Subject: Laser welding and cladding cell

Hello,

We supply tool-repair shops and technical colleges. They want to weld stainless vacuum chambers and rebuild worn steel faces by powder cladding, and their hand work is slow and uneven. We need a complete robot cell for both jobs, about 20 a year. Our customers have saws, mills, lathes and welding sets, so the arm must be our own design and repairable from drawings. Drives and other catalogue items may be bought.

The arm must carry 50 kg at an ISO 9409-1-100-6-M8 tool flange, work 1.8 m out from its own centre and repeat within 0.1 mm. Beside it we need a tilting and turning station for 500 kg of work up to 1.3 m across, tilting through 90 degrees. We also need a clamping table for plates of 1.8 by 0.9 m, taking 10 kN spread over it. Our clamps fit 16 mm holes on a 50 mm grid.

Changing between welding and cladding should take under ten minutes and must never open the clean optics. The 1070 nm laser comes by a fibre with a QBH plug, which must not bend tighter than 200 mm. Laser, chiller, powder feeder and our 200 V drive cabinets stand outside.

The cell must fit a floor space 6 m wide and 5 m deep, doors in any position, and stay under 4.2 m high and 5.5 t. Pallets 2.2 m wide must pass the door. The bridge crane must reach the tilting station. Nobody standing on the floor outside may have a line of sight to the process, and the doors must stop arm and laser.

We aim at a build cost of 180,000 euros, without laser and cabinets.

Regards,
Purchasing

The designer's answer:

**One arm between two stations**

The brief asks for two kinds of work, one laser and a target price. Two arms would double the dearest machinery, so one six-axis arm stands in the middle, with the positioner at front left and the table at right. The price is that nobody can load one station while the other runs.

The arm's height comes from the head. With the nozzle upright, 721 mm of head, 25 mm of stand-off and 175 mm of wrist put the wrist centre 921 mm above the work. On a table 800 mm high that is 1,721 mm. I choose 870 mm for the upper arm, and 1,016 mm with a 170 mm offset for the forearm. The straight arm is then 870 + 1,030 = 1,900 mm from the shoulder, which itself stands 150 mm out from J1. Bolted to the floor, with its shoulder at 565 mm, the arm would bring the wrist only 1.66 m out at that height. A 1,200 mm pedestal lifts the shoulder to 1,765 mm, almost level with the wrist, and the reach becomes 2.05 m.

The pedestal is a 410 mm square column of 12 mm plate on a 20 mm foot. J2's peak of 7,000 N m alone, taken across the 560 mm anchor spacing by the weakest row of three, pulls 7,000 / 0.56 / 3 = 4.2 kN on each M20.

**Torque, axis by axis**

J2 is the hard one. The 50 kg alone, at the flange of the straight arm, asks 50 x 9.81 x 2.075 = 1,020 N m, and the weight of head and arm brings the estimate to 2,980 N m. A 30 N m motor through 129:1 at 80% gives about 3,090 N m, only 4% more, so a balancer stays open until the parts are weighed. J3 gets a 12 N m motor; its reducer limits it to 1,176 N m continuous and 2,900 N m peak. J1 uses the same motor as J2, limited by its reducer to 1,960 N m.

Three 4 N m motors drive the wrist. Put at the wrist, their weight would load J2 and J3 at full reach, so they sit behind the elbow and drive through nested shafts. They give 265, 245 and 165 N m on J4, J5 and J6. That holds 50 kg up to 245 / 490 = 0.5 m from J5. Less a little for the wrist's own weight, this is 0.3 m beyond the flange.

All six axes have cycloidal reducers, for small backlash and shock. J1 and J3 are hollow, so the harness passes through them. J1 keeps a full turn by pushing a trailing stop along; a fixed stop would cost it the width of stop and dog.

At 20 a year a foundry pattern pays for hollow shapes, and dies do not. Base, turret and upper arm are sand-cast iron; elbow, forearm and wrist fork are cast A356. Their milled faces carry a few millimetres of stock. The forearm is 130 mm across with an 8 mm wall. Even J3's full peak would stress it only 2,900,000 / 88,100 = 33 MPa. The arm's spur gears are turned and hobbed from case-hardening steel, its shafts turned from 42CrMo4. The four shaped covers are printed in PA12, because moulds would never be paid back.

**Two heads that keep their lines**

An automatic changer that also couples fibre, water, gas and powder would part the optical path at each change, and it costs more than a lever. I give each process its own complete head, with its fibre always plugged in, and a hand-levered changer between head and arm. The free head hangs on two pins beside the pedestal; a second parking arm takes the one that comes off.

Both heads share their milled and turned aluminium optics: three lenses in a water-cooled tube, a cover glass in a sealed drawer and a camera that looks down the beam. The cladding head ends in a coaxial powder nozzle of copper and brass with a replaceable tip, the welding head in an air knife and two gas tubes.

Each head's conduit hangs from a spring balancer on a roof rail. The working one slides through two guides on the arm, and the loop behind the elbow feeds the wrist.

**Tilting half a tonne**

The work plate lies 420 mm above the tilt axis. At 90 degrees, 500 kg there asks 500 x 9.81 x 0.42 = 2,060 N m; with faceplate, fixture and a vacuum chamber bolted beside it I estimate 3,490 N m. A 12 N m worm gearmotor of 100:1 straight on the pivot would give 720 N m at 60% efficiency. So it turns a cross shaft whose two 18-tooth pinions drive 114-tooth sectors, one on each side of the cradle: 720 x 6.33 = 4,560 N m. Driving both sides keeps the cradle from twisting.

Turning takes a 4 N m gearmotor on a toothed slewing ring: 4 x 100 x 5 x 0.8 = 1,600 N m. Welded frames do not hold gear centres, so the pivot pins and the turn gearmotor sit 1 mm off centre and are turned in their slots until the teeth close up.

The tilt axis is 750 mm above the floor. Work 1.3 m across, centred on the turn axis, clears the floor by 100 mm at full tilt, and the legs' corners by at least 13 mm.

**A cabin that opens sideways and upwards**

Hinged leaves for this doorway would swing 1.25 m out and make the cell about 5.5 m deep. Two sliding leaves stay within the depth. Wall frames are sawn 60 x 40 x 3 tube with 2 mm sheet screwed on; 3 mm sheet would add about 0.6 t over some 79 m2. Strips cover every wall seam, and angles on leaves and jambs hook past each other. A coded guard lock on each jamb stops arm and laser, and a knob inside draws its bolt without power.

The roof has a slot 2,120 mm wide. The turn axis lies 350 mm inside its edge, so the hook comes straight over it.

The frames of pedestal, positioner, table and cabin are laser-cut plate and sawn tube, welded. Customers can repair them with a saw and a welding set.

**Building and servicing it**

The pedestal is anchored first. The J1 reducer and base go on the upturned turret, which is then bolted to the pedestal. J2 and the upper arm follow, then the elbow, forearm and wrist, built on the bench. Harnesses go in before the covers, then grease, and each arm axis's zero is set at its pair of dimples. The heads come next, then positioner, hose mast and ducts, then table and cabin. The conduits are hung last. Grease plugs and covers can be reached without dismantling a joint.

**Check against the brief**

- 50 kg at the flange: not shown. With the head counted in and the load's centre 0.3 m from the flange, J5 bears 50 x 9.81 x 0.475 = 233 of 245 N m before the wrist's own weight. With 50 kg on top of the head, J3 is estimated at 1,185 N m, 1% over its continuous rating. The weights must be worked out; J3 needs a larger reducer unless the buyer counts the head in.
- Arm repairable from drawings: met for shafts and plates; spare castings and hobbed gears must still be arranged.
- Reach 1.8 m: met, 2.05 m at table height.
- Repeatability 0.1 mm: to be tested.
- 500 kg, 1.3 m, 90 degrees: size and angle met, load not shown. With its centre near the turn axis and 0.2 m above the work plate it asks 3,490 + 500 x 9.81 x 0.2 = 4,470 N m, 2% under the drive's 4,560 before the sectors' losses; the drive needs a higher ratio. Taller work must be lighter, and for the widest work the chamber must come off the fixture.
- Table: 1.0 by 2.0 m with the 16 mm grid, met. Spread, 10 kN puts about 26 MPa in a rib and, without the top's help, 1,080,000 / 8,100 = 133 MPa in a perforated long side, under S235's yield of 235 MPa: met. Set on the middle of one rib it would bring the rib to about its yield point and the side past it, so heavy work needs bearers. The far front corner of a full-size plate needs the arm almost straight; to be tested.
- Head change in ten minutes: to be tested. The optics stay closed.
- Fibre radius 200 mm: not shown. The cladding head's fibre steps 43 mm sideways while it drops its last 168 mm, at best a radius of (168² + 43²) / (4 x 43) = 175 mm, so its conduit clamp must move. Then to be tested; programs must limit wrist roll.
- Drives at 200 V, QBH socket and tool flange: met. As both heads stay plugged in, the laser needs two fibre outputs, which the buyer has yet to confirm.
- Space: met, 5.32 m wide, 4.35 m deep and 3.79 m high, without site cables and with the arm kept below the roof by its limits. As the straight arm with its head reaches 150 + 1,900 + 175 + 721 = 2,946 mm from J1, and so through every wall and the doors, the drive cabinets, which are not in the model, must get safety-rated axis and space limits that hold it inside walls, doors and roof even when a program is wrong. They must leave room for its stopping distance, to be measured before release; cabinets without this function need a safety controller.
- Mass: estimated at 4.6 t, to be weighed.
- Door: met, 2.43 m between the locks.
- Crane: met for the positioner; work 1.3 m across must be lowered, then run 300 mm under the roof. Only a 125 mm strip of the table lies under the slot.
- Line of sight from the floor: closed by the laps, to be tested with the sheet's resistance to a stray beam.
- Line of sight from above, which the brief does not name: missed. The roof slot stays open, so galleries and crane walkways need their own rule. Since a rule shields nobody's eyes, before release the slot must get a sliding cover that stops the laser when it is opened. The model does not have this cover yet; its weight, its room on the roof and another way out for the lamp, lock and stop button cables, which now rise through the slot, have to be worked out.
- Door stop: coded locks fitted; function to be tested.
- Cost: not costed; the parts must be priced against the 180,000 euros.

One more weak spot: the parked head's conduit hangs in the arm's way over the rear of the table. The operator must run its trolley back 700 mm before working there or fetching that head, and even then a strip of about 150 mm beside the parked head stays out of bounds. Both stay open: the trolley needs a switch that bars the arm, the parked head a place farther off.

design.py (build123d, millimetres) builds the pieces and their assembly, and ends with product, the parts list, where each made piece names the folder of its shop programs. Its other words: bodies: what moves as one, the first standing still; joins: how the copies of a body hold; joints: a tree, each at 0 in the pose drawn; stops: copies that meet at the end of a range; couples: gears, screws, belts and cables; followers: pushed along until they touch; cables: drawn only; order: each copy with the way it comes from, and how far; show: about six seconds of the product at work; stands: false if it is held, hung or bolted down; mounted: what a wall, door or bench holds; yearly: how many are made in a year; spec: the ratings, loads, sizes and flows of such a product; drives: what moves each axis; tools: tool points with their payload; harnesses: wires and cables with their ends, holds and runs, cut to length. Part 1 of 7:

FILE: design.py
"""Laser welding and cladding cell: six-axis arm on a pedestal, two heads, tilt-and-turn positioner, table and cabin."""
import math
from collections import namedtuple
from functools import cache

from build123d import *


# ---- Shop standards
DRAFT = 1.5
STOCK = 4  # machining stock on castings
LEAD = 0.5  # lead-in chamfer
EDGE_BREAK = 0.4  # ground off the outlines of panels, thresholds, table and faceplate
DOWEL_D, DOWEL_FLOAT = 8, 0.5  # a pair's second dowel has this much room each way along its slot
PLAY = 0.06  # pilots and running fits, off the shaft
TIGHT = 0.02  # press fits, on the shaft
RACE_FIT = 0.011  # bearing seats: the middle of m5
SLIDE = 0.025  # seats that parts are slid on to by hand: the middle of f7
BACKLASH = 0.04  # in modules, off each tooth of the spur gears on fixed centres
SET_BACKLASH = 0.02  # off each tooth where an eccentric or a spacer sets the mesh
MARK_D = 3  # two such dimples face each other at each arm axis's zero, so that a motor's turn count can be found again
SPOT_D, SPOT_DEEP = 12, 1  # flat for the gasket of a fitting on a round wall
PITCH = {3: 0.5, 4: 0.7, 5: 0.8, 6: 1, 8: 1.25, 10: 1.5, 12: 1.75, 16: 2, 20: 2.5, 24: 3}
CLEAR = {3: 3.4, 4: 4.5, 5: 5.5, 6: 6.6, 8: 9, 10: 11, 12: 13.5, 16: 17.5, 20: 22}
RIVET_NUT_D, RIVET_NUT_L = {5: 7, 8: 11}, {5: 13, 8: 18}
PANEL_HOLE = 6.6  # for M5, with play for a welded frame
GLAND = 0.8  # depth of an O-ring's groove, in cords
COUNTERBORE = {4: 8, 5: 10, 6: 11, 8: 14, 10: 18, 12: 20, 16: 26}
KEYS = {14: (5, 3, 2.3), 15: (5, 3, 2.3), 22: (6, 3.5, 2.8), 25: (5, 2.5, 2.8), 32: (10, 5, 3.3), 40: (5, 3, 2.3), 42: (12, 5, 3.3), 50: (14, 5.5, 3.8)}  # keys by shaft: width, depth in shaft, depth in hub; DIN 6885, but the hollow 25 and 40 take a key of 5 for their walls' sake
Key = namedtuple("Key", "d middle length form")  # form A has round ends, B square ones
BEARINGS = {"6002": (15, 20.4, 32, 9), "6005": (25, 32, 47, 12), "6010": (50, 60, 80, 16), "6809": (45, 50, 58, 7)}  # ISO 15: bore, inner ring, outside, width
CIRCLIPS = {15: (14.3, 1, 18.7), 25: (23.9, 1.2, 29.9)}  # DIN 471: groove, thickness, outside

# ---- Arm: lengths and pose. In each link x points forward, y to the arm's left, z up.
PEDESTAL_H = 1200
J2_OUT, J2_UP, UPPER_ARM, ELBOW_OFFSET, FOREARM, WRIST = 150, 565, 870, 170, 1016, 175
J1_POSE, J2_POSE, J5_POSE = -42, 31, 59

# ---- Bought drives. A reducer's z runs from its mounting face to its output face; a motor's shaft points along +z.
Reducer = namedtuple("Reducer", "d case_length out_d length case_pcd case_n case_m grip out_pcd out_n out_m in_d bore")
R1 = Reducer(347, 88, 280, 98, 316, 8, 12, 60, 210, 6, 16, 110, 74)
R2 = Reducer(315, 30, 245, 113, 284, 16, 12, 17, 170, 8, 16, 60, 32)
R3 = Reducer(270, 62, 200, 71, 238, 8, 12, 48, 146, 8, 12, 96, 60)
R4 = Reducer(182, 58, 136, 68, 160, 8, 8, 44, 96, 8, 8, 60, 40)
R5 = Reducer(133, 38, 98, 46, 116, 12, 6, 28, 80, 6, 8, 32, 15)  # J5 and J6
Motor = namedtuple("Motor", "side flange stack brake cap pilot pcd m shaft reach shoulder end_m")
LARGE = Motor(174, 16, 140, 45, 35, 114.3, 200, 12, 32, 51, 10, 8)  # 4.7 kW, 30 N m
MEDIUM = Motor(130, 12, 110, 34, 26, 110, 145, 8, 22, 42, 8, 6)  # 2.5 kW, 12 N m
SMALL = Motor(90, 9, 100, 28, 22, 80, 100, 6, 14, 36, 4, 5)  # 1 kW, 4 N m
PILOT = 3  # depth of the recesses that centre a reducer
Pair = namedtuple("Pair", "module pinion wheel width")
G1, G3 = Pair(2.5, 24, 84, 22), Pair(2, 22, 80, 18)
G4, G5, G6 = Pair(1.5, 23, 65, 10), Pair(1.5, 28, 60, 10), Pair(1.5, 33, 55, 10)  # stepped, so that each pinion passes the wheels behind its own
WRIST_PAIRS = {"J4": G4, "J5": G5, "J6": G6}
G_TILT, G_TURN = Pair(6, 18, 114, 25), Pair(5, 18, 90, 40)
J1_GEAR_GAP, J3_GEAR_GAP = 17, 15  # from a reducer's mounting face to its centre gear

# ---- Base
BASE_W, BASE_L, BASE_FLAT, BASE_H, BASE_TOP, BASE_WALL = 535, 550, 350, 140, 160, 18
BASE_BOLT, BASE_BOSS, BASE_BOSS_H, BASE_PARTING = 235, 76, 115, 2
PANEL_W, PANEL_H, PANEL_Z, PANEL_T, PANEL_Y = 324, 108, 66, 4, 270  # connector plate
SOCKET_X, BATTERY_X = (-106, -11), 92
SOCKET_HOLES, SOCKET_CUT = (83, 32), (73, 35)  # housing size 10B
LIFTING_HOLE, LIFTING_FACE = 185, BASE_H - 2  # four M16 eyebolts of 700 kg take the plugs' place when the folded arm is slung
STOP_R, STOP_LAND, STOP_FLOOR, STOP_TOP = 195, 154, 140, 196  # J1's trailing stop, and the land for blocks that narrow its range
STOP_POST, STOP_SHOE, STOP_SHOE_ARC, STOP_SWING, STOP_PLAY, STOP_COVER_T = 30, 46, 7, 20, 0.4, 10
SHORT_BRACKET, LONG_BRACKET = 60, 100
BOARD_W, BOARD_H, BOARD_HOLES = 76, 50, (66, 40)

# ---- Turret
DECK_R, DECK_LOW, DECK_TOP, J1_POCKET = 184, 252, 324, 297
J1_MOTOR_ANGLE = 205
J2_WALL_R, J2_MOTOR_Y, J2_WALL_Y = 174, -22, 15
OUTRIGGER_Y, GUIDE_T = 226, 8
LIFT_SCREWS = [(124, 338), (124, 366)]
LIFT_T, LIFT_TOP, EYE_X = 25, 398, 172  # this eye of 340 kg is for the turret alone, 170 kg; the whole arm is slung by its base
DOG_SCREWS, DOG_X, DOG_T = [(y, z) for z in (272, 302) for y in (-27, 27)], 177, 25
DOG_HALF, DOG_NECK, DOG_FOOT, DOG_WAIST, DOG_TOP = 42, 36, 176, (206, 250), 317
BUMPER_AT, BUMPER_X = (63, 306), 165  # the upper arm's lug meets it just past J2's range
MOTOR_COVER_SCREWS = [(100, 672), (200, 672), (268, 535), (268, 595)]
MOTOR_COVER_Y, CABLE_COVER_Y, COVER_WALL = -248, 304, 4
GUIDE_SCREWS, CABLE_COVER_SCREWS = [(-56, 306), (-10, 306)], [(147, 473), (53, 362), (23, 585), (-85, 462)]

# ---- Upper arm
ARM_HUB_R, ARM_HEAD_R, ARM_HALF, ARM_WALL = 143, 117, 74, 12
ARM_HUB_Y, ARM_HEAD_Y, ARM_PARTING, ARM_OUTER = 45, 120, 170, 215
HUB_WEB, HEAD_WEB = 150, 143  # faces under the screw heads
HUB_WEB_BACK, HEAD_WEB_BACK = 131, 128  # the webs' cast faces in the grease rooms of J2 and J3; the cable tube's screws end blind in the head's web
HEAD_COVER_SCREWS = [(s * x, z) for s in (1, -1) for x, z in ((38, 959), (95, 890), (90, 800), (72, 756))]
ARM_COVER_SCREWS = [(s * 54, z) for s in (1, -1) for z in (135, 235)]
ARM_COVER_T, SMALL_PLUG, LARGE_PLUG = 4, 12, 25

# ---- Elbow
J3_DISC_R, J3_FACE, J3_MOTOR_Y, J3_POCKET, ELBOW_PARTING = 144, 55, -6, 16, 18
J3_MOTOR_ANGLE = -8
GEARBOX_BACK, GEARBOX_FLOOR, GEARBOX_FRONT, GEARBOX_HALF, GEARBOX_RIGHT, GEARBOX_TOP = 75, 103, 145, 104, -120, 298
WRIST_DRIVES = {"J4": (41, 133), "J5": (131, 120), "J6": (219, 107)}  # each motor's angle round the forearm's axis and its gear's x
NOSE_FRONT, NOSE_SCREW = 203, 80
NOSE_DOWELS = [(80, 0), (-80, 0)]
J3_COVER_Y, J3_COVER_SCREWS = -232, [(-65, -107), (0, -107), (65, -107)]
REAR_COVER_SCREWS = [(-112, 100), (-112, 235)]
J3_COVER_WELL, REAR_COVER_WELL = [(18, 50)], [(96, 279)]  # a screw down a well holds each cover's far edge
GEARBOX_PORTS = [(124, ELBOW_OFFSET + z) for z in (-40, 40)]  # grease inlet and outlet
J3_PORT = (-24, -103)  # inlet and drain at the bottom of the J3 gear chamber; the old grease leaves through the reducer and the upper arm
J3_COVER_FRONT, J3_COVER_DRAFT = 182, 0.3
SERVICE_AT, SERVICE_SCREWS = (-72, -14), (100, 88)  # plate for a tool's socket and air couplings, which this cell leaves plugged
SERVICE_HOLES = {LARGE_PLUG: [(-22, 13)], SMALL_PLUG: [(3, -22), (30, -22)]}

# ---- Forearm and wrist
HUB_BACK, HUB_FRONT, HUB_D, HUB_PCD = 265, 325, 164, 147
TUBE_D, TUBE_WALL, TUBE_ROOT_WALL, TUBE_FLANGE, TUBE_FRONT = 130, 8, 12, 16, 775
FORK_BACK = TUBE_FRONT - FOREARM
FORK_SCREWS = [(y, z) for z in (48, -48) for y in (-24, 24)]
FORK_DOWELS = [(56, 0), (-56, 0)]
FORK_TOOLING = [(-108, -50), (-108, 50)]  # holes that hold the casting on the mill
FORK_LEDGE_W, FORK_LEDGE_Z = 15, 22  # cast flats at both ends of these holes, for the drill and the screw heads
TRAIN_MODULE, TRAIN_TEETH, TRAIN_WIDTH, TRAIN_HUB, TRAIN_Y = 1.5, 54, 12, 2, 90  # spur gears in the fork's cheeks
TRAIN_STEP = TRAIN_MODULE * TRAIN_TEETH
CROSS_X = -2 * TRAIN_STEP
CHEEK_R, CHEEK_TAIL_R, CHEEK_RIGHT, CHEEK_LEFT, CHEEK_FLOOR, CHEEK_OUT = 74, 59, -76, 70, 87, 104
CHEEK_SCREWS = [(62, 0), (31, 54), (31, -54), (-81, 55), (-81, -55), (CROSS_X - 25, 43.5), (CROSS_X - 25, -43.5)]
STUB_START, BEARING_IN, BEARING_OUT = 22, 50, 78  # along each short shaft from its mitre pair's apex
MITRE_MODULE, MITRE_SMALL, MITRE_LARGE, MITRE_BACK = 2, 20, 32, 45
KEEPERS, J5_KEEPERS = [(0, 19), (0, -19)], [(26.5, 0), (-26.5, 0)]  # screw heads that overlap a bearing's outer ring
KNUCKLE_R, KNUCKLE_RIGHT, KNUCKLE_LEFT, KNUCKLE_FRONT, KNUCKLE_FLOOR = 56, -33, 63, 76, -24
ANVIL_WAY = 30  # through the knuckle's floor: a mandrel backs the J5 reducer's hub while its shaft and gear are pressed on
KNUCKLE_SCREWS = [(y, z) for y in (-20, 20) for z in (-38, 38)]
J6_FACE = 112
TRUNNION_D, TRUNNION_FLANGE, TRUNNION_PCD, TRUNNION_SEAT = 49, 80, 65, 79
FLANGE_D, FLANGE_PCD, FLANGE_PILOT = 125, 100, 63  # ISO 9409-1-100-6-M8
FLANGE_BORE, FLANGE_CAP = 52, 7  # a sealing cap shuts J6's grease in
BEVEL_PORT, CHEEK_PORTS, FORK_PORT_Z = (-150, 0), [(-122, s * 95) for s in (1, -1)], 61  # each gear chamber has a grease inlet below and an outlet above
KNUCKLE_PORT, J6_PORT = (0, 20), (0, 105)
J4_SHAFT, J5_SHAFT, J6_SHAFT = (133, 240), (119, 830), (95, 912)  # ends along the forearm
J5_TUBE, J5_TUBE_BORE, J6_BAR = 25.4, 15.8, 15.875  # inch stock
BEVEL_APEX, MITRE_FRONT = FOREARM + CROSS_X, 27.8  # along the forearm; from the apex to the large mitre gear's front
J5_BEARINGS, J6_BUSHES, J6_BUSH_D, J6_BUSH_L = (HUB_FRONT - PILOT - 12, TUBE_FRONT - 12), (134, 794), 17, 15  # where each begins
J5_SEALS, J5_SEAL_D, J5_SEAL_W = (J5_BEARINGS[0] - 9, J5_BEARINGS[1] - 11), 42, 7  # they keep the grease of elbow and fork out of the hollow forearm
J6_GEAR_HUB = 3
MITRE_KEY, TRAIN_KEY = Key(15, MITRE_BACK - 11, 20, "A"), Key(15, TRAIN_Y + (TRAIN_WIDTH - TRAIN_HUB) / 2, TRAIN_WIDTH + TRAIN_HUB, "B")
J5_INPUT_KEY, J6_INPUT_KEY = Key(15, -CHEEK_RIGHT - 13, 20, "A"), Key(15, J6_FACE + 13, 20, "A")
J4_KEYS = Key(40, WRIST_DRIVES["J4"][1] + 5, 10, "B"), Key(40, J4_SHAFT[1] - 16, 20, "A")
J5_KEYS = Key(25, WRIST_DRIVES["J5"][1] + 5, 10, "B"), Key(25, BEVEL_APEX - MITRE_BACK + 8.5, 16, "A")
J6_KEYS = Key(15, WRIST_DRIVES["J6"][1] + 3.5, 12, "B"), Key(15, BEVEL_APEX + MITRE_KEY.middle, 20, "A")
J5_CLIPS = (WRIST_DRIVES["J5"][1] + G5.width, 1), (J5_BEARINGS[1], -1), (BEVEL_APEX - MITRE_FRONT, 1)  # the face that each keeps, and its side
J6_CLIP = WRIST_DRIVES["J6"][1] + G6.width, 1

# ---- Heads: z runs up the beam from the tool flange's face
BEAM_X, BODY_W, BODY_TOP, BODY_H = 85, 100, -300, 210
BODY_HOLLOW = (90, 116)
CHANGER_H, TOOL_PLATE_H, MOUNT_H, BRACKET_T = 40, 30, 60, 18
MOUNT_LOW = -CHANGER_H - TOOL_PLATE_H - MOUNT_H
BODY_SCREWS = [(y, z) for y in (-30, 30) for z in (-30, -120)]
LENS_D, LENS_T, SPACER_H, LENS_TUBE_H, OPTIC_PCD, OPTIC_PILOT = 38.1, 8, 42, 120, 84, 72
DRAWER_Z, DRAWER_W, DRAWER_T, DRAWER_END, DRAWER_SCREWS = -175, 56, 18, -26, [(-38, 0), (38, 0)]
GLASS_SEAT, GLASS_T, GASKET_T = DRAWER_T / 2 - 4.3, 3, 1  # an O-ring on the glass holds it down and seals the lenses' room
JACKET_D, ADJUSTER_H, NOZZLE_D, NOZZLE_WAIST, NOZZLE_PCD = 73, 95, 58, 46, 47
NOZZLE_L, POWDER_PORT, GAS_PORT, WATER_PORTS, CAMERA_Z = 116, -21, -60, (42, 86), -105
SPLITTER_D, SPLITTER_T, SPLITTER_STEM, SPLITTER_FLANGE = 50, 1, 56, 9  # a dichroic plate at 45 degrees passes the beam and turns the pool's light to the camera
SPLITTER_SHIFT, BEAM_BORE, SIGHT_BORE = 0.3, 30, 20  # the lenses stand off the nozzle's axis by as much as the plate shifts the beam
CAMERA_FLANGE, CAMERA_SCREWS = 84, (70, 70)
STAND_OFF, CORE_CONE, TIP_CONE = 25, (12, 19), (14, 23)  # diameters at the slit and above it: both cones point at the pool
TIP_TOP, TIP_SEATS, SHELL_END, TIP_SCREW = -48, (30, 34), -78, -51.5
TIP_WATER, TIP_SEALS = (-70, -61), (-57.4, -73.6)  # the water runs round the tip, between its two seats
SPIGOT_D, CENTRING_Z, CENTRING_HOLE, FOCUS_SHIM = 26, 5, 5, 1  # four set screws centre the nozzle on the beam, and a shim sets its height
STAY_X, STAY_SCREWS = BEAM_X - BODY_W / 2 - 8, (-180, -230)
DOCK_PINS, DOCK_SCREW, DOCK_PIN_D = [(STAY_X, z) for z in STAY_SCREWS], [(STAY_X, sum(STAY_SCREWS) / 2)], 10
GAS_TUBE = (58, 55, 30, 36)  # two straights to their corner, angle, radius: it ends 20 above the work and points at the pool
GAS_TUBES, GAS_TUBE_TOP, JET_H, JET_PORT, JET_SET_SCREW = [(-36, -20), (-36, 20)], -12, 28, -7, -20
JET_EDGE, JET_WIDE, JET_SLIT, JET_PLENUM, JET_LIP_T = -14, 24, 0.15, -22, 3
HOSE_D, HOSE_CLAMP_X, HOSE_CLAMP_Z, PARKED_CLAMP = 80, 152, 72, (130, 20)
CLAMP_SCREWS, CLAMP_FOOT = [(-40, 0), (40, 0)], 62
ELBOW_GUIDE, FOREARM_GUIDE, STAY_T = (300, ELBOW_OFFSET + 90), (690, 0), 8  # x and z of the two guides that the conduit slides through
FOREARM_LAND, FOREARM_STAY_SCREWS = TUBE_D / 2 + 4, [(590, 0), (640, 0)]

# ---- Pedestal
COLUMN, COLUMN_T, FOOT, PEDESTAL_TOP, SLAB_T = 410, 12, 630, 590, 20
TOP_T, TOP_STOCK = 22, 3
COLUMN_TOP = PEDESTAL_H - TOP_T
WINDOW_W, WINDOWS = 146, ((156, 525), (680, 1040))
PARKED_AT = (515, 140, 1486)
MAST_AT, MAST_H, MAST_W = (370, 1420), 900, 80
MAST_CLAMPS = [(-60, 880), (80, 880)]
DUCT_W, DUCT_H, DUCT_T, DUCT_CORNER = 200, 50, 3, (-740, 1155)
OUTLET_L, ENTRY_L, BRANCH_L = 1500, 1800, 2000  # behind the pedestal, on through the right wall, and forward to the positioner
INLET_XS, INLET_SLOPE, INLET_SCREWS = (110, 330), 30, [(0, -58), (0, 58)]  # the conduits leave the duct at a slope that the fibre bears

# ---- Positioner, about the floor under its turn axis
POSITIONER_AT, TILT_Z = (-860, -1220), 750
BODY_BACK, BODY_FRONT, BODY_HALF, BODY_ROOF, SIDE_T, SKIN_T = -740, -292, 395, 800, 20, 8
LEG_W, LEG_H, LEG_END = 100, 140, 300
LEG_TOP = SLAB_T + LEG_H
PINION_ANGLE, PIVOT_D, BUSH_D, PIVOT_SHIM = 200, 50, 60, 2
TILT_BAR = 50.8  # inch stock, ground to size
ECCENTRIC, SET_ARC = 1, 15  # pivot pins and turn gearmotor sit this far off centre; turned in their slots, they close each mesh by up to 0.26
PIVOT_PCD, PIVOT_FLANGE = 80, 12
SWIVEL_D, SWIVEL_W, SWIVEL_BALL, SWIVEL_BALL_W = 75, 28, 66, 35  # spherical plain bearing GE 50 ES, ISO 12240-1
TILT_PCD, WORM_CENTRES, TILT_BOX_L, TILT_HUB, TURN_SHAFT_D = 265, 125, 140, 40, 42
ZERO_PIN_D, TILT_ZERO, TURN_ZERO = 10, (-150, -200), 270  # a gauge pin passes two holes at each axis's zero
CRADLE_HALF, CRADLE_L, CRADLE_TOP = 325, 560, 40
PIVOT_MIDDLE, CHEEK_STOCK = CRADLE_HALF + SWIVEL_W / 2, 2
SECTOR_SCREWS = [(s * x, z) for s in (1, -1) for x, z in ((220, -40), (90, -130))]
SECTOR_DOWELS = [(s * 150, -60) for s in (1, -1)]  # keep both sectors in phase
RING_H, RING_IN_PCD, RING_OUT_PCD, RING_IN_PILOT, RING_OUT_PILOT, TURN_ANGLE = 66, 280, 395, 336, 430, 130
FACEPLATE_D, FACEPLATE_T = 950, 40
FIXTURE_ANGLE, FIXTURE_BEAM = -27, 120
CHAMBER_W, CHAMBER_D, CHAMBER_H, CHAMBER_T, CHAMBER_AT = 480, 330, 670, 4, (-160, 340)  # all that turns stays within 725 of the axis, and so clears the floor at full tilt
CHAMBER_PORTS, SIDE_PORT, CHAMBER_POST = (((0, 215), 150), ((165, 620), 50)), ((-45, 515), 220), 1075

# ---- Table: system 16
TABLE_AT, TABLE_W, TABLE_L, TABLE_H, TABLE_SIDE, TABLE_T = (1285, -300), 1000, 2000, 800, 100, 10
TABLE_HOLE, TABLE_GRID, TABLE_LEG, TABLE_FOOT_H, LEG_INSET = 16, 50, 70, 110, 70

# ---- Cabin
CABIN_X, CABIN_BACK, WALL_H = -150, 1680, 3550
BAYS = {"wide": 1050, "narrow": 895, "front": 1220}
CABIN_HALF = 1.5 * BAYS["wide"] + BAYS["narrow"]
CABIN_FRONT = CABIN_BACK - 3 * BAYS["wide"] - BAYS["narrow"]
FRAME_DEEP, FRAME_FACE, FRAME_WALL, POST_WALL, SHEET_T = 60, 40, 3, 8, 2
TIE_HEIGHTS, TIE_STAGGER, ANCHOR_INSET, SCREW_INSET = (700, 2800), 50, 150, 100
ROOF_W, ROOF_H, ROOF_WALL, SLOT_HALF = 80, 60, 4, 1060
ROOF_HALF = CABIN_HALF + ROOF_W
LEAF_W, LEAF_LOW, LEAF_TOP, LEAF_RAILS = 1340, 20, 3490, (50, 900, 1855, 2810, 3460)
EDGE_SCREWS = [z + dz for z in LEAF_RAILS for dz in (-120, 120)][1:-1]  # on the right leaf's leading edge, to both sides of each rail
RAIL_SCREW_INSET = 70  # screws on the inside of the walls' middle rails, for cable clips
LEAF_TRAVEL, LEAF_SHUT, LEAF_OPEN = 1260, 4, {"left": 1240, "right": 1075}
LEAF_MAIN_BAY = 1000  # from the leading stile to the mullion
STRIP_L, STRIP_LOW, STRIP_LAP, STRIP_BACK, STRIP_PITCH = 1740, 6, 40, 25, 540  # two angles on the left leaf lap behind the right one and shut in the light
OPENING = CABIN_HALF - BAYS["front"]  # from the middle to each jamb
BAFFLE_OUT, BAFFLE_LAP, TAIL_BACK = 79, 80, 40  # a shut leaf's tail strip hooks in between the wall and the jamb strip
HEAD_DROP, HEAD_FOOT, HEAD_SCREWS = 135, 30, [(18, k * STRIP_PITCH) for k in (-1, 0, 1)]  # the head strip hangs past the leaves' top
SWEEP_T, SWEEP_SCREWS = 2, [(x, 10) for x in (-540, -180, 180, 540)]
SILL_T, SILL_BACK, SILL_FRONT, SILL_SCREWS = 4, 49, -100, [(s * x, y) for s in (1, -1) for x in (340, 660, 980) for y in (-35, -85)]
LAMP_X, LAMP_Y, LAMP_L, BALANCER_Y = 1715, -220, 1200, 130
RAIL_W, RAIL_H, RAIL_WALL, RAIL_ENDS, TROLLEY_L, TROLLEY_DROP, ROPE_OUT = 60, 44, 3, (66, 1570), 120, 70, 320
TROLLEY_TRAVEL, ROPE_TRAVEL = 750, 600
LOCK_W, LOCK_H, LOCK_BACK, LOCK_PITCH = 30, 200, -12, 160  # a guard lock on each jamb, at hand height
LOCK_X = OPENING - SHEET_T - LOCK_W / 2
BOLT_D, BOLT_THROW, STRIKE_T, STRIKE_SCREWS, KNOB_STEM, KNOB_OUT = 12, 10, 8, [(-30, 0), (30, 0)], 8, 34
HANDLE_Z, HANDLE_SCREWS, HANDLE_FOOT = 1150, [(0, -112), (0, 112)], 4  # inside behind each leading stile, outside on each tail stile: no hand is needed at the meeting edges
DOOR_GUIDE_L, DOOR_GUIDE_W, DOOR_GUIDE_T = 70, 54, 4
VENT_AT, VENT_D = (0, -100), 240
GIRDER_Y, GIRDER_H, GIRDER_INSET = 480, 160, 20  # the rafters hang from a girder that lies over the roof from wall to wall
ROOF_LUG_W, ROOF_LUG_H, ROOF_LUG_T = 62, 210, 12
SEAM_LAP, SEAM_T = 30, 3  # a strip on one wall frame laps over its neighbour, so that no light passes between them
ENTRY_W = DUCT_W + 1  # the floor duct passes under the right wall's rear bay, sealed with black mastic


# ======== Sketches and features. Across "x" a sketch reads (y, z), across "y" (x, z), across "z" (x, y).
def polar(r, angle, about=(0, 0)):
    return (about[0] + r * math.cos(math.radians(angle)), about[1] + r * math.sin(math.radians(angle)))


def ring(pcd, n, start=None, about=(0, 0)):
    """Points on a bolt circle; they straddle the sketch's first axis unless a start angle is given."""
    return [polar(pcd / 2, (180 / n if start is None else start) + k * 360 / n, about) for k in range(n)]


def corners(w, h, about=(0, 0)):
    return [(about[0] + i * w / 2, about[1] + j * h / 2) for i, j in ((-1, -1), (1, -1), (1, 1), (-1, 1))]


def point(axis, at, level):
    return {"x": (level, at[0], at[1]), "y": (at[0], level, at[1]), "z": (at[0], at[1], level)}[axis]


def across(axis, level):
    return {"x": Plane.YZ.offset(level), "y": Plane.XZ.offset(-level), "z": Plane.XY.offset(level)}[axis]


def along(way, at=(0, 0), level=0, turn=0):
    """A place whose z points along way ("+x" ... "-z")."""
    z = point(way[1], (0, 0), 1 if way[0] == "+" else -1)
    return Plane(point(way[1], at, level), (0, 1, 0) if way[1] == "x" else (1, 0, 0), z).location * Rot(0, 0, turn)


def outline(*points):
    """A polygon through (u, v) or (u, v, corner radius)."""
    area = sum(a[0] * b[1] - a[1] * b[0] for a, b in zip(points, points[1:] + points[:1]))
    with BuildSketch() as s:
        Polygon(*[p[:2] for p in points[::1 if area > 0 else -1]], align=None)
        for u, v, r in (p for p in points if len(p) > 2):
            fillet(s.vertices().sort_by_distance((u, v, 0))[0], r)
    return s.sketch


def oblong(u0, u1, v0, v1, r=0):
    return outline(*[(*p, r) if r else p for p in ((u0, v0), (u1, v0), (u1, v1), (u0, v1))])


def square(w, h, r=0, about=(0, 0)):
    return oblong(about[0] - w / 2, about[0] + w / 2, about[1] - h / 2, about[1] + h / 2, r)


def disc(d, at=(0, 0)):
    with BuildSketch() as s:
        with Locations(at):
            Circle(d / 2)
    return s.sketch


def slot(a, b, w):
    with BuildSketch() as s:
        SlotCenterPoint(((a[0] + b[0]) / 2, (a[1] + b[1]) / 2), b, w)
    return s.sketch


def arc_slot(r, middle, half, w, about=(0, 0)):
    """A slot along an arc, half degrees to each side of its middle."""
    with BuildSketch() as s:
        SlotArc(Edge.make_three_point_arc(*[polar(r, middle + k * half, about) for k in (-1, 0, 1)]), w)
    return s.sketch


def teardrop(a, ra, b, rb):
    """Two circles and their common tangents."""
    way, lean = math.degrees(math.atan2(b[1] - a[1], b[0] - a[0])), math.degrees(math.acos((ra - rb) / math.dist(a, b)))
    with BuildSketch() as s:
        with BuildLine():
            ThreePointArc(polar(ra, way + lean, a), polar(ra, way + 180, a), polar(ra, way - lean, a))
            Line(polar(ra, way - lean, a), polar(rb, way - lean, b))
            ThreePointArc(polar(rb, way - lean, b), polar(rb, way, b), polar(rb, way + lean, b))
            Line(polar(rb, way + lean, b), polar(ra, way + lean, a))
        make_face()
    return s.sketch


def merged(*shapes, less=(), blend=0):
    """The shapes as one, without those in less; blend rounds every corner that is left."""
    with BuildSketch() as s:
        for shape in shapes:
            add(shape)
        if less:
            add([f for shape in less for f in shape.faces()], mode=Mode.SUBTRACT)
        if blend:
            ends = [(e @ t, e % t) for e in s.edges() for t in (0, 1)]
            ways = lambda v: [w for p, w in ends if (p - Vector(v)).length < 1e-4]
            fillet([v for v in s.vertices() if ways(v)[0].cross(ways(v)[1]).length > 0.01], blend)
    return s.sketch


def pierced(shape, points, d):
    with BuildSketch() as s:
        add(shape)
        with Locations(*points):
            Circle(d / 2, mode=Mode.SUBTRACT)
    return s.sketch


def prism(axis, shape, a, b, mode=Mode.ADD):
    return extrude(across(axis, a) * shape, abs(b - a), dir=point(axis, (0, 0), 1 if b > a else -1), mode=mode)


def rods(axis, points, d, a, b, mode=Mode.ADD):
    with Locations(*[along("+" + axis, p, (a + b) / 2) for p in points]):
        Cylinder(d / 2, abs(b - a), mode=mode)


def spun(profile, place=Location(), mode=Mode.ADD):
    """A body of revolution through (radius, z) or (radius, z, corner radius) about the z of place."""
    revolve(place * (Plane.XZ * outline(*profile)), Axis.Z.located(place), mode=mode)


def drafted(axis, shape, parting, to, edge=0, draft=DRAFT):
    """A solid that rises from the parting with draft, its far edge rounded."""
    with BuildPart() as p:
        extrude(shape, abs(to - parting), taper=draft)
        if edge:
            fillet(p.faces().sort_by(Axis.Z)[-1].edges(), edge)
    solid = p.part.solid()
    return across(axis, parting) * (solid if (to > parting) != (axis == "y") else solid.mirror(Plane.XY))


def inset(shape, by):
    with BuildSketch() as s:
        add(shape)
        if by:
            offset(amount=-by)
    return s.sketch


def plate(shape, t):
    """Cut from sheet, underside at z = 0."""
    prism("z", shape, 0, t)


def broken_edges(part):
    """A plate's outline, chamfered on both faces."""
    faces = part.faces().sort_by(Axis.Z)
    chamfer([e for face in (faces[0], faces[-1]) for e in face.outer_wire().edges()], EDGE_BREAK)


def billet(axis, shape, top, bottom):
    """Milled all round from a block."""
    prism(axis, shape, top, bottom)


def tube(length, w, h, wall):
    """Box section along x from 0."""
    prism("x", merged(square(w, h, wall + 1), less=[square(w - 2 * wall, h - 2 * wall, 1)]), 0, length)


def bar(d, a, b, bore=0):
    """Round bar or tube along z."""
    prism("z", pierced(disc(d), [(0, 0)], bore) if bore else disc(d), a, b)


def mitre(length, h):
    """Cuts a tube's far end back at 45 degrees from its lower edge."""
    prism("y", outline((length, -h / 2), (length, h / 2), (length - h, h / 2)), -h, h, Mode.SUBTRACT)


def stepped(start, *steps, inside=False, lead=LEAD):
    """A turned contour (radius, z) from z = start through (diameter, up to z), with a lead-in on each outer corner."""
    way, out = (1 if inside else -1), []
    for k, (d, z) in enumerate(steps):
        proud = [j < 0 or j == len(steps) or (steps[j][0] - d) * way > 2 * lead for j in (k - 1, k + 1)]
        out += [(d / 2 + way * lead, start), (d / 2, start + lead)] if proud[0] and lead else [(d / 2, start)]
        out += [(d / 2, z - lead), (d / 2 + way * lead, z)] if proud[1] and lead else [(d / 2, z)]
        start = z
    return out


def turned(outside, inside=None):
    """Turned about z; both contours run upward."""
    spun([*outside, *(inside or [(0, outside[0][1]), (0, outside[-1][1])])[::-1]])


def groove(d, root, a, b):
    spun([(root / 2, a), (d / 2 + 1, a), (d / 2 + 1, b), (root / 2, b)], mode=Mode.SUBTRACT)


def circlip_groove(d, face, way):
    """The clip lies against what ends at face, on that side of it."""
    root, t, _ = CIRCLIPS[d]
    groove(d, root, *sorted((face, face + way * (t + 0.1))))


def eccentric(d, a, b, greased):
    """A journal turned off centre toward +x, with its lead-in and a grease groove."""
    r = d / 2
    spun([(r - 1, a), (r, a + 1), (r, greased - 2), (r - 1, greased - 2), (r - 1, greased + 2), (r, greased + 2), (r, b), (d, b), (d, a)], Pos(ECCENTRIC, 0), Mode.SUBTRACT)


def casting(body, *cores):
    add(body)
    for core in cores:
        add(core, mode=Mode.SUBTRACT)


def skim(axis, shape, mouth, floor):
    """An open face, milled flat."""
    prism(axis, shape, mouth, floor, Mode.SUBTRACT)


def pocket(axis, shape, mouth, floor, lead=0):
    prism(axis, shape, mouth, floor, Mode.SUBTRACT)
    if lead:
        add(drafted(axis, inset(shape, -lead), mouth, mouth + math.copysign(1.5 * lead, floor - mouth), draft=45), mode=Mode.SUBTRACT)


def backface(axis, inner, outer, face, far):
    """The far side of a flange, cleaned with a disc cutter."""
    prism(axis, pierced(disc(outer), O, inner), face, far, Mode.SUBTRACT)


def drill(axis, points, d, mouth, floor):
    rods(axis, points, d, mouth, floor, Mode.SUBTRACT)


def blind(axis, points, d, mouth, floor):
    """A hole that ends in the drill's point."""
    depth = abs(floor - mouth)
    for p in points:
        spun([(0, 0), (d / 2, 0), (d / 2, depth), (0, depth + 0.3 * d)], along("+-"[floor < mouth] + axis, p, mouth), Mode.SUBTRACT)


def zero_mark(axis, at, surface):
    blind(axis, [at], MARK_D, surface, surface - math.copysign(2.5, surface))


def counterbore(axis, points, d, mouth, floor):
    rods(axis, points, d, mouth, floor, Mode.SUBTRACT)


def seat(axis, points, d, mouth, floor, lead=LEAD, slope=45):
    """A reamed or bored hole, H7, with its lead-in."""
    depth, ramp = abs(floor - mouth), lead / math.tan(math.radians(slope))
    for p in points:
        spun([(0, 0), (d / 2 + lead, 0), *[(d / 2, ramp)] * bool(lead), (d / 2, depth), (0, depth)], along("+-"[floor < mouth] + axis, p, mouth), Mode.SUBTRACT)


def dowel_seats(axis, points, mouth, floor):
    """A reamed hole locates the piece; a slot that points at it clocks it, and takes up the scatter of the dowels' distance."""
    hole, (u, v) = points
    seat(axis, [hole], DOWEL_D, mouth, floor)
    pocket(axis, slot((u - DOWEL_FLOAT, v), (u + DOWEL_FLOAT, v), DOWEL_D + SLIDE), mouth, floor, LEAD)


def seal_seat(axis, points, d, mouth, floor):
    """A bore that an O-ring is pushed into, over a long lead-in."""
    seat(axis, points, d, mouth, floor, lead=1, slope=30)


def motor_seat(axis, points, m, face, way):
    """The seat of a motor's pilot, with a recess for the O-ring round it."""
    seat(axis, points, m.pilot, face, face + 4 * way, lead=0)
    for p in points:
        pocket(axis, disc(m.pilot + 4, p), face, face + 1.5 * GLAND * way)


def tapped(axis, points, m, mouth, end, through=False):
    """Threads at their major diameter; a blind one is drilled two pitches deeper."""
    rods(axis, points, m, mouth, end, Mode.SUBTRACT)
    if not through:
        rods(axis, points, m - PITCH[m], end, end + math.copysign(2 * PITCH[m], end - mouth), Mode.SUBTRACT)


def grease_port(axis, points, mouth, inside):
    """Tapped M8 for a plug, and drilled on into the gear chamber."""
    tapped(axis, points, 8, mouth, mouth + math.copysign(12, inside - mouth))
    drill(axis, points, 8 - PITCH[8], mouth, inside)


def hose_port(axis, points, wall, inside):
    """M5 through a round wall, spot-faced."""
    face = wall - math.copysign(SPOT_DEEP, wall)
    for p in points:
        pocket(axis, disc(SPOT_D, p), wall, face)
    tapped(axis, points, 5, face, inside, through=True)


def keyway(d, a, b):
    """In a hub about z, toward +x."""
    w, _, deep = KEYS[d]
    prism("z", oblong(0, d / 2 + deep, -w / 2, w / 2), a, b, Mode.SUBTRACT)


def keyseats(*keys):
    """A square-ended key lies between the round ends that the cutter leaves."""
    for k in keys:
        w, deep, _ = KEYS[k.d]
        half = (k.length - w * (k.form == "A")) / 2
        pocket("x", slot((0, k.middle - half), (0, k.middle + half), w), k.d / 2 + 4, k.d / 2 - deep)


def flank(module, count, backlash):
    """One side of an involute tooth as (radius, half angle): the root, then the involute from its start to the tip."""
    pitch = module * count / 2
    base, root, tip = pitch * math.cos(math.radians(20)), pitch - 1.25 * module, pitch + module
    roll = lambda r: math.tan(math.acos(base / max(r, base))) - math.acos(base / max(r, base))
    half = lambda r: math.degrees((math.pi * module / 2 - backlash) / (2 * pitch) + roll(pitch) - roll(r))
    low = max(base, root)
    return [(r, half(r)) for r in (root, *[low + (tip - low) * k for k in (0, 0.05, 0.2, 0.45, 0.75, 1)])]


def thinning(module):
    return SET_BACKLASH if module in (G_TILT.module, G_TURN.module) else round(BACKLASH * module, 2)


def teeth(module, count, a, b):
    """Cuts the gaps of a spur gear about z; a tooth points along +x."""
    root, low, *middle, tip = flank(module, count, thinning(module))
    step, blend = 360 / count, 0.47 * module * (module > 3 and low[0] - root[0] > 0.5 * module)
    heel, knee, toe = [(root[0] + up * blend, root[1] + math.degrees(out * blend / root[0])) for up, out in ((1, 0), (0.3, 0.3), (0, 1))]
    with BuildSketch() as gap:
        with BuildLine():
            for side in (lambda r, h: polar(r, h), lambda r, h: polar(r, step - h)):
                Spline(*[side(*at) for at in (low, *middle, tip)])
                if low[0] > root[0]:
                    Line(side(*heel), side(*low))
                if blend:
                    ThreePointArc(side(*heel), side(*knee), side(*toe))
            Line(polar(*toe), polar(toe[0], step - toe[1]))
            Polyline(polar(*tip), polar(tip[0] + module, step / 2), polar(tip[0], step - tip[1]))
        make_face()
    extrude([(Pos(0, 0, a) * Rot(0, 0, k * step) * gap.sketch).face() for k in range(count)], b - a, dir=(0, 0, 1), mode=Mode.SUBTRACT)


def tip_d(module, count):
    return module * (count + 2) - 0.04


def centres(pair):
    return pair.module * (pair.pinion + pair.wheel) / 2


def folded(width, t, foot, rise, foot_holes=(), rise_holes=(), both=False):
    """Sheet bent up at x = 0 (with both, at x = foot too), inner radius 1.5 t. Holes are sketches across z and across x."""
    r = 1.5 * t
    far = [(foot, 0, r + t), (foot, rise), (foot - t, rise), (foot - t, t, r)] if both else [(foot, 0), (foot, t)]
    prism("y", outline((0, rise), (0, 0, r + t), *far, (t, t, r), (t, rise)), -width / 2, width / 2)
    for axis, holes in (("z", foot_holes), ("x", rise_holes)):
        for hole in holes:
            prism(axis, hole, 0, t, Mode.SUBTRACT)


O = [(0, 0)]


# ======== Standard parts
@cache
def make_screw(name):
    """ISO 4762, ISO 7380 or ISO 4017, by its name."""
    kind, size = name.split()
    m, length = map(int, size[1:].split("x"))
    with BuildPart() as p:
        spun([(0, -length), (m / 2 - 0.6, -length), (m / 2, 0.6 - length), (m / 2, 0), (0, 0)])
        if kind == "ISO4017":
            flats, high = {12: (18, 7.5), 16: (24, 10), 20: (30, 12.5)}[m]
            prism("z", hexagon(flats), 0, high)
        elif kind == "ISO7380":
            head, key = {4: (7.6, 2.5), 5: (9.5, 3), 6: (10.5, 4)}[m]
            spun([(0, 0), (head / 2, 0), (head / 2, 0.12 * m), (0.4 * head, 0.33 * m), (0.24 * head, 0.55 * m), (0, 0.55 * m)])
            prism("z", hexagon(key), 0.2 * m, m, Mode.SUBTRACT)
        else:
            head, key = {3: (5.5, 2.5), 4: (7, 3), 5: (8.5, 4), 6: (10, 5), 8: (13, 6), 10: (16, 8), 12: (18, 10), 16: (24, 14)}[m]
            spun([(0, 0), (head / 2, 0), (head / 2, 0.9 * m), (head / 2 - 0.09 * m, m), (0, m)])
            prism("z", hexagon(key), 0.45 * m, m, Mode.SUBTRACT)
    return p.part


@cache
def make_set_screw(m, length):
    """Set screws and taper plugs."""
    with BuildPart() as p:
        spun([(0, -length), (0.35 * m, -length), (m / 2, 0.15 * m - length), (m / 2, 0), (0, 0)])
        prism("z", hexagon(m / 2), -0.4 * length, 0, Mode.SUBTRACT)
    return p.part


@cache
def make_cable_clip(d):
    """The cable runs along x."""
    with BuildPart() as p:
        prism("z", square(24, 24, 3), 0, 2)
        prism("x", pierced(oblong(-d / 2 - 2, d / 2 + 2, 0, d + 4, 1.5), [(0, 2 + d / 2)], d), -5, 5)
    return p.part


def hexagon(flats):
    return outline(*ring(flats / math.cos(math.pi / 6), 6, 0))


@cache
def make_nut(m):
    flats, high = {5: (8, 4.7), 8: (13, 6.8), 12: (18, 10.8), 16: (24, 14.8), 20: (30, 18)}[m]
    with BuildPart() as p:
        prism("z", pierced(hexagon(flats), O, m), 0, high)
    return p.part


@cache
def make_ring(bore, d, high):
    """Washers, bushes, seals, pins, lenses and spacers."""
    with BuildPart() as p:
        bar(d, 0, high, bore)
    return p.part


def make_inner_ring(size):
    bore, land, _, wide = BEARINGS[size]
    return make_ring(bore, land, wide)


def make_outer_ring(size):
    _, land, d, wide = BEARINGS[size]
    return make_ring(land + PLAY, d, wide)


@cache
def make_o_ring(bore, cord):
    with BuildPart() as p:
        Torus((bore + cord) / 2, cord / 2)
    return p.part


@cache
def make_key(w, h, length, form):
    """DIN 6885, lying along z with its underside at x = 0."""
    with BuildPart() as p:
        prism("x", slot((0, (w - length) / 2), (0, (length - w) / 2), w) if form == "A" else square(w, length), 0, h)
    return p.part


def make_circlip(d):
    """Without its gap and lugs."""
    root, t, outside = CIRCLIPS[d]
    return make_ring(root, outside, t)


@cache
def make_blanking_plug(d):
    """The bead on its skirt snaps behind the sheet."""
    r, t = d / 2, ARM_COVER_T
    with BuildPart() as p:
        spun([(0, 0), (r - 1, 0), (r - 1, -t - 3), (r - 0.3, -t - 3), (r + 0.3, -t - 0.6), (r + 0.3, -t), (r, -t), (r, 0), (r + 3.5, 0), (r + 3.5, d / 4, 2), (0, d / 4)])
    return p.part


@cache
def make_anchor(m, grip):
    """Stud, washer and nut; what lies in the concrete is left off."""
    with BuildPart() as p:
        rods("z", O, m, 0, grip + 1.5 * m)
        rods("z", O, 2 * m, grip, grip + 0.2 * m)
        prism("z", hexagon(1.5 * m), grip + 0.2 * m, grip + m)
    return p.part


def make_floor_screw():
    """What lies in the concrete is left off."""
    with BuildPart() as p:
        spun([(0, 0), (3, 0), (3, SILL_T), (6, SILL_T), (6, SILL_T + 1), (3.5, SILL_T + 3), (0, SILL_T + 3)])
        prism("z", hexagon(4), SILL_T + 1, SILL_T + 3, Mode.SUBTRACT)
    return p.part


# ======== Bought drives
def out_depth(r):
    return 2 * r.out_m + 2


def grease_ways(r):
    return ring(r.in_d + 20, 4)


@cache
def make_reducer_case(r, blind=False):
    with BuildPart() as p:
        turned(stepped(0, (r.d - PLAY, r.case_length), lead=1), stepped(0, (r.out_d + 0.04, 10), (r.out_d + 6, 20), (r.out_d + 0.04, r.case_length), inside=True))
        bar(r.out_d + 4, 0, 1.5, r.in_d + 2)
        if r in (R2, R3):
            drill("z", grease_ways(r) + ring(r.out_d - 16, 12), 14, 0, 1.5)
        if blind:
            bar(50 - PLAY, -2.5, 0, r.in_d + 4)
            rods("z", ring(r.case_pcd, r.case_n), r.case_m, 0, 16, Mode.SUBTRACT)
        else:
            drill("z", ring(r.case_pcd, r.case_n), CLEAR[r.case_m], r.case_length, 0)
            counterbore("z", ring(r.case_pcd, r.case_n), COUNTERBORE[r.case_m], r.case_length, r.grip)
    return p.part


@cache
def make_reducer_output(r):
    """Carrier with its main bearing; cranks, discs and pins stay undrawn."""
    with BuildPart() as p:
        turned(stepped(2, (r.out_d - PLAY, 10.05), (r.out_d + 5.9, 19.95), (r.out_d - PLAY, r.length)), stepped(2, (r.in_d, 10), (r.in_d + 6, 20), (r.in_d, r.length), inside=True))
        drill("z", ring(r.out_pcd, r.out_n, 0), r.out_m, r.length, r.length - out_depth(r))
        if r in (R2, R3):
            drill("z", grease_ways(r), 8, r.length, 0)
    return p.part


@cache
def make_reducer_input(r, reach=0):
    """J1 and J3: a sleeve for the centre gear. J2: a keyed hub for a draw screw. The others: a plain keyed hub."""
    with BuildPart() as p:
        turned(stepped(-reach, (r.in_d - PLAY, 10.05), (r.in_d + 5.9, 19.95), (r.in_d - PLAY, r.length - 6)))
        if r in (R1, R3):
            rods("z", O, r.bore + 4 - PLAY, -reach - 5, -reach)
            drill("z", O, r.bore, -reach - 5, r.length)
            drill("z", ring(r.in_d - 15, 6), 6, -reach, 14 - reach)
        elif r == R2:
            drill("z", O, r.bore, -reach, 18)
            keyway(r.bore, -reach, 18)
            drill("z", O, CLEAR[8], 18, 40)
            drill("z", O, 16, 40, r.length)
        else:
            drill("z", O, r.bore, 0, r.length)
            keyway(r.bore, 0, r.length)
    return p.part


def motor_sockets(m):
    """Mouth and way out of the power socket and of the encoder socket."""
    back = -m.stack - m.brake
    if m == LARGE:
        return ((m.side / 2 + 8, 0, back + 22), (1, 0, 0)), ((56, 0, back - m.cap / 2), (1, 0, 0))
    return ((0.33 * m.side, 0, back - 8), (0, 0, -1)), ((-0.16 * m.side, 0, back - m.cap - 3), (0, 0, -1))


def motor_shell(m):
    """A square with fluted corners, which let a key reach the flange screws."""
    half, flute = m.side / 2, m.pcd / 2 * math.sqrt(0.5) - 1.3 * m.m
    return merged(square(m.side, m.side), less=[square(2 * (half - flute), 2 * (half - flute), m.m, c) for c in corners(m.side, m.side)], blend=3)


@cache
def make_stator(m):
    with BuildPart() as p:
        prism("z", square(m.side, m.side, m.side / 10), -m.flange, 0)
        prism("z", motor_shell(m), -m.stack, -m.flange)
        turned(stepped(-1, (m.pilot - PLAY, 3)))
        drill("z", ring(m.pcd, 4), CLEAR[m.m], 0, -m.flange)
        drill("z", O, m.shaft + 6, 3, -m.stack)
        drill("z", O, 0.55 * m.side + 1, -m.flange - 6, 10 - m.stack)
    return p.part


@cache
def make_rotor(m):
    w, _, proud = KEYS[m.shaft]
    with BuildPart() as p:
        turned(stepped(4 - m.stack - m.brake, (m.shaft + 6 - PLAY, 10.1 - m.stack), (0.55 * m.side, -m.flange - 6.1), (m.shaft + 6 - PLAY, m.shoulder), (m.shaft - 0.02, m.reach)))
        prism("z", oblong(0, m.shaft / 2 + proud - 0.3, -w / 2, w / 2), m.shoulder + 3, m.reach - 3)
        drill("z", O, m.end_m, m.reach, m.reach - 22)
    return p.part


@cache
def make_brake(m):
    mouth, out = motor_sockets(m)[0]
    with BuildPart() as p:
        prism("z", motor_shell(m), -m.stack - m.brake, -m.stack)
        chamfer(p.faces().sort_by(Axis.Z)[0].edges(), 2)
        drill("z", O, m.shaft + 7, -m.stack, 3 - m.stack - m.brake)
        with Locations(Plane(mouth, z_dir=out)):
            Cylinder(13 if m == LARGE else 10, 10, align=(Align.CENTER, Align.CENTER, Align.MAX))
    return p.part


@cache
def make_encoder(m):
    mouth, out = motor_sockets(m)[1]
    back = -m.stack - m.brake
    with BuildPart() as p:
        add(drafted("z", disc(96) if m == LARGE else disc(0.6 * m.side, (-0.14 * m.side, 0)), back, back - m.cap, 5))
        with Locations(Plane(mouth, z_dir=out)):
            Cylinder(7, 12, align=(Align.CENTER, Align.CENTER, Align.MAX))
    return p.part


# ======== Base
BASE_BOLTS = corners(2 * BASE_BOLT, 2 * BASE_BOLT)
PANEL_SCREWS = [(x, z) for x in (-154, 0, 154) for z in (-46, 46)]
J1_TUBE_D, J3_TUBE_D, BASE_CEILING = R1.bore - 4, R3.bore - 4, 122
BASE_TOOLING = ring(136, 6)  # hold the casting on the mill; plugged, they drain J1's grease
TUBE_SEAL = 6.4  # from a cable tube's flange to its O-ring
BASE_BRACKETS = [along("-z", (-8, 160), BASE_CEILING, 180), along("-z", (86, 160), BASE_CEILING, 25)]
LIFTING_HOLES = corners(2 * LIFTING_HOLE, 2 * LIFTING_HOLE)
STOP_COVER_SCREWS = [polar(STOP_R + out, 90 + s * angle) for s in (1, -1) for out, angle in ((34, 9), (34, 27), (0, 39))]
STOP_BLOCK_HOLES = [polar(STOP_R - 3, 142.5 + 15 * k) for k in range(18)]  # ISO 10218-1 asks for adjustable stops on the first axis


def stop_cover_shape(margin=0):
    return arc_slot(STOP_R + 6, 90, 31, 86 + 2 * margin)


def base_plan(inset):
    w, l, flat = BASE_W / 2 - inset, BASE_L / 2 - inset, BASE_FLAT / 2 + 8 - 0.4 * inset
    return outline(*[(i * x, j * y, 20) for i, j in ((1, 1), (-1, 1), (-1, -1), (1, -1)) for x, y in ((w, flat), (flat, l))[::i * j]])

def base_body():
    with BuildPart() as p:
        add(drafted("z", base_plan(0), BASE_PARTING, BASE_H, 12))
        for at in BASE_BOLTS:
            add(drafted("z", disc(BASE_BOSS, at), BASE_PARTING, BASE_BOSS_H + STOCK, 3))
            add(drafted("z", square(96, 96, 20, (at[0] * 0.935, at[1] * 0.935)), BASE_PARTING, 20, 4))
            add(drafted("z", disc(BASE_BOSS, at), BASE_PARTING, -3))
        spun([(0, BASE_H - 5), (218, BASE_H - 5), (208, BASE_TOP - 2, 3), (152, BASE_TOP - 2), (150, BASE_TOP + 2), (136, BASE_TOP + 2), (135, BASE_TOP), (86, BASE_TOP), (84, BASE_TOP - 12), (0, BASE_TOP - 12)])
        add(drafted("z", stop_cover_shape(3), BASE_H - 5, STOP_LAND + STOCK - 0.5, 2))
    return p.part


def base_core():
    with BuildPart() as p:
        add(drafted("z", square(PANEL_W + 14, 100, 8, (0, PANEL_Y)), BASE_PARTING, PANEL_Z + PANEL_H / 2 + 4))  # seat and window of the connector plate
        prism("y", square(BASE_W, BASE_W), 0, PANEL_Y, Mode.SUBTRACT)
        prism("y", square(PANEL_W - 20, PANEL_H - 34, 16, (0, PANEL_Z)), PANEL_Y, PANEL_Y - 30)
        add(drafted("z", base_plan(BASE_WALL + 3), BASE_PARTING, BASE_CEILING - STOCK, 14, 2))
        add(drafted("z", base_plan(BASE_WALL + 3), BASE_PARTING, -60, 0, 5))
        for at, corner in zip(LIFTING_HOLES, BASE_BOLTS):
            add(drafted("z", slot(at, corner, 46), BASE_CEILING, LIFTING_FACE - 44, 5, 2), mode=Mode.SUBTRACT)
    return p.part


def make_base():
    with BuildPart() as p:
        casting(base_body(), base_core())
        tapped("z", BASE_TOOLING, 8, BASE_CEILING - STOCK, BASE_CEILING - STOCK + 12)
        drill("z", BASE_TOOLING, 8 - PITCH[8], BASE_CEILING - STOCK, BASE_TOP - 12)
        for at in BASE_BOLTS:
            skim("z", disc(BASE_BOSS, at), -3, 0)
        pocket("z", oblong(BASE_W / 2 - 1, BASE_W / 2 + 24, -34, 34, 11), -3, 28)  # takes off the gate
        counterbore("z", ring(R1.out_pcd, R1.out_n, 0), 30, BASE_CEILING - STOCK, BASE_CEILING)
        pocket("z", disc(J1_TUBE_D + 34), BASE_CEILING - STOCK, BASE_CEILING)
        seal_seat("z", O, J1_TUBE_D, BASE_CEILING, BASE_TOP - 11)
        tapped("z", ring(J1_TUBE_D + 18, 3), 5, BASE_CEILING, BASE_CEILING + 12)
        for place in BASE_BRACKETS:
            pocket("z", disc(58, flat_of("z", [place * Pos(18, 0)])[0]), BASE_CEILING - STOCK - 1, BASE_CEILING)
            tapped("z", flat_of("z", bracket_screws(place)), 6, BASE_CEILING, BASE_CEILING + 12)
        skim("z", pierced(disc(302), O, 268), BASE_TOP + 2, BASE_TOP)
        seat("z", O, R1.out_d, BASE_TOP, BASE_TOP - PILOT)
        pocket("z", pierced(disc(2 * STOP_R + 112), O, 312), STOP_LAND + STOCK, STOP_LAND)
        pocket("z", arc_slot(STOP_R, 90, STOP_SHOE_ARC + STOP_SWING, STOP_SHOE + STOP_PLAY), STOP_LAND, STOP_FLOOR)
        tapped("z", STOP_COVER_SCREWS, 10, STOP_LAND, STOP_LAND - 23)
        tapped("z", STOP_BLOCK_HOLES, 12, STOP_LAND, STOP_LAND - 22)
        zero_mark("z", (0, -STOP_R - 9), STOP_LAND)
        counterbore("z", LIFTING_HOLES, 38, BASE_H, LIFTING_FACE)
        tapped("z", LIFTING_HOLES, 16, LIFTING_FACE, LIFTING_FACE - 30)
        drill("z", ring(R1.out_pcd, R1.out_n, 0), CLEAR[R1.out_m], BASE_TOP - PILOT, BASE_CEILING)
        counterbore("z", BASE_BOLTS, 48, BASE_H, BASE_BOSS_H)
        drill("z", BASE_BOLTS, CLEAR[20], BASE_BOSS_H, 0)
        tapped("y", [(x, z + PANEL_Z) for x, z in PANEL_SCREWS], 5, PANEL_Y, PANEL_Y - 10.5)
    return p.part


def cable_tube(d, length):
    """Keeps the harness off the centre gear."""
    with BuildPart() as p:
        turned(stepped(-5, (d + 30, 0), (d - PLAY, length), lead=1), stepped(-5, (d - 7, length), inside=True, lead=1.5))
        groove(d, d - 4 * GLAND, TUBE_SEAL - 1.4, TUBE_SEAL + 1.4)
        drill("z", ring(d + 18, 3), CLEAR[5], -5, 0)
    return p.part


def make_j1_cable_tube():
    return cable_tube(J1_TUBE_D, DECK_TOP + 11 - BASE_CEILING)


def make_j3_cable_tube():
    return cable_tube(J3_TUBE_D, HEAD_WEB - J3_MOTOR_Y + 3)


def make_connector_plate():
    holes = [disc(CLEAR[5], at) for at in PANEL_SCREWS] + [square(*SOCKET_CUT, 3, (x, 0)) for x in SOCKET_X] + [disc(12, (BATTERY_X, 30))]
    with BuildPart() as p:
        plate(merged(square(PANEL_W, PANEL_H, 6), less=holes), PANEL_T)
        tapped("z", [at for x in SOCKET_X for at in corners(*SOCKET_HOLES, (x, 0))] + corners(100, 20, (BATTERY_X, 0)), 4, PANEL_T, 0, through=True)
        drill("z", corners(*BOARD_HOLES, (BATTERY_X, -6)), 4.2, PANEL_T, 0)
    return p.part


@cache
def make_socket():
    """Rectangular bulkhead housing, size 10B, with its frame of three modules."""
    with BuildPart() as p:
        prism("z", pierced(square(93, 44, 4), corners(*SOCKET_HOLES), CLEAR[4]), 0, 4)
        prism("z", square(73, 43, 5), 4, 28)
        prism("z", square(65, 35, 3), 14, 28, Mode.SUBTRACT)
        prism("z", square(65, 34, 2), -8, 0)
        rods("y", [(-22, 18), (22, 18)], 6, -26, 26)
    return p.part


def make_socket_hood():
    """Size 10B, with latches that snap over the socket's pins. Its cable belongs to the cabinet."""
    with BuildPart() as p:
        prism("z", square(73, 43, 5), 28, 100)
        fillet(p.edges().group_by(Axis.Z)[-1], 4)
        prism("z", square(64.6, 34.6, 3), 22, 28)
        rods("z", O, 32, 100, 120)
        for s in (1, -1):
            for x in (-22, 22):
                prism("y", merged(slot((x, 18), (x, 44), 14), less=[disc(6, (x, 18)), oblong(x - 2.5, x + 2.5, 0, 38)]), s * 21.7, s * 25)
                rods("y", [(x, 44)], 8, s * 20, s * 26)
    return p.part


def make_earth_stud():
    with BuildPart() as p:
        turned(stepped(0, (14, 5), (6, 20)))
        rods("z", O, 11, 6, 7)
        prism("z", hexagon(10), 7, 12)
    return p.part


def make_battery_box():
    with BuildPart() as p:
        prism("z", pierced(square(110, 36, 4), corners(100, 20), CLEAR[4]), 0, 4)
        add(drafted("z", square(86, 80, 8), 0, 74, 4))
        rods("z", [(0, 30)], 11.4, -PANEL_T, 0)  # bush for its leads
    return p.part


def make_backup_board():
    with BuildPart() as p:
        plate(pierced(square(BOARD_W, BOARD_H), corners(*BOARD_HOLES), 3.2), 1.6)
    return p.part


def cable_bracket(high):
    """The harness is tied to the bridge between the slots."""
    with BuildPart() as p:
        folded(36, 3, 36, high, [disc(CLEAR[6], (24, y)) for y in (-9, 9)], [slot((-8, high - z), (8, high - z), 4) for z in (8, 32)])
    return p.part


def make_cable_bracket():
    return cable_bracket(SHORT_BRACKET)


def make_long_cable_bracket():
    return cable_bracket(LONG_BRACKET)


def bracket_screws(place):
    return [place * Pos(24, y, 3) for y in (-9, 9)]


def flat_of(axis, places):
    return [tuple(v for v, name in zip(p.position, "xyz") if name != axis) for p in places]


# ======== Turret
J2_AT = (J2_OUT, J2_UP)
J1_PINION_AT = polar(centres(G1), J1_MOTOR_ANGLE)
GREASE_PORTS, GREASE_Z = [(60, 74), (60, -74), (-62, 74)], DECK_TOP + 4.9  # inlet, outlet and vent of J1's grease bath
J2_PORTS, J2_GALLERY = [polar(114, angle, J2_AT) for angle in (-75, 90)], 3  # inlet, which also drains, and vent behind the J2 reducer; the old grease leaves through the upper arm
DECK_BRACKETS = [along("+z", (-48, 160), DECK_TOP, 180), along("+z", (14, -135), DECK_TOP, 180)]
GUIDE_BRACKET = along("+y", (-11, 466), OUTRIGGER_Y + GUIDE_T, -139)
CABLE_COVER_ROOT = ((206, 606, 24), (90, 648, 24), (-128, 400, 24), (-110, 322, 24), (2, 318, 24), (196, 545, 24))
CABLE_COVER_FACE = ((204, 612, 24), (97, 641, 24), (-116, 396, 24), (-106, 340, 24), (-66, 332, 24), (190, 556, 24))


def deck_plan():
    return merged(disc(2 * DECK_R), outline((-262, 0), (-255, -120, 40), (-150, -186, 40), (0, -180), (0, 180), (-100, 186, 20), (-258, 45, 30)))


def outrigger_shape():
    return outline((-85, 288, 10), (108, 288, 6), (108, 270, 9), (142, 270, 9), (142, 385, 10), (106, 385, 10), (106, 324, 8), (-85, 324, 10))
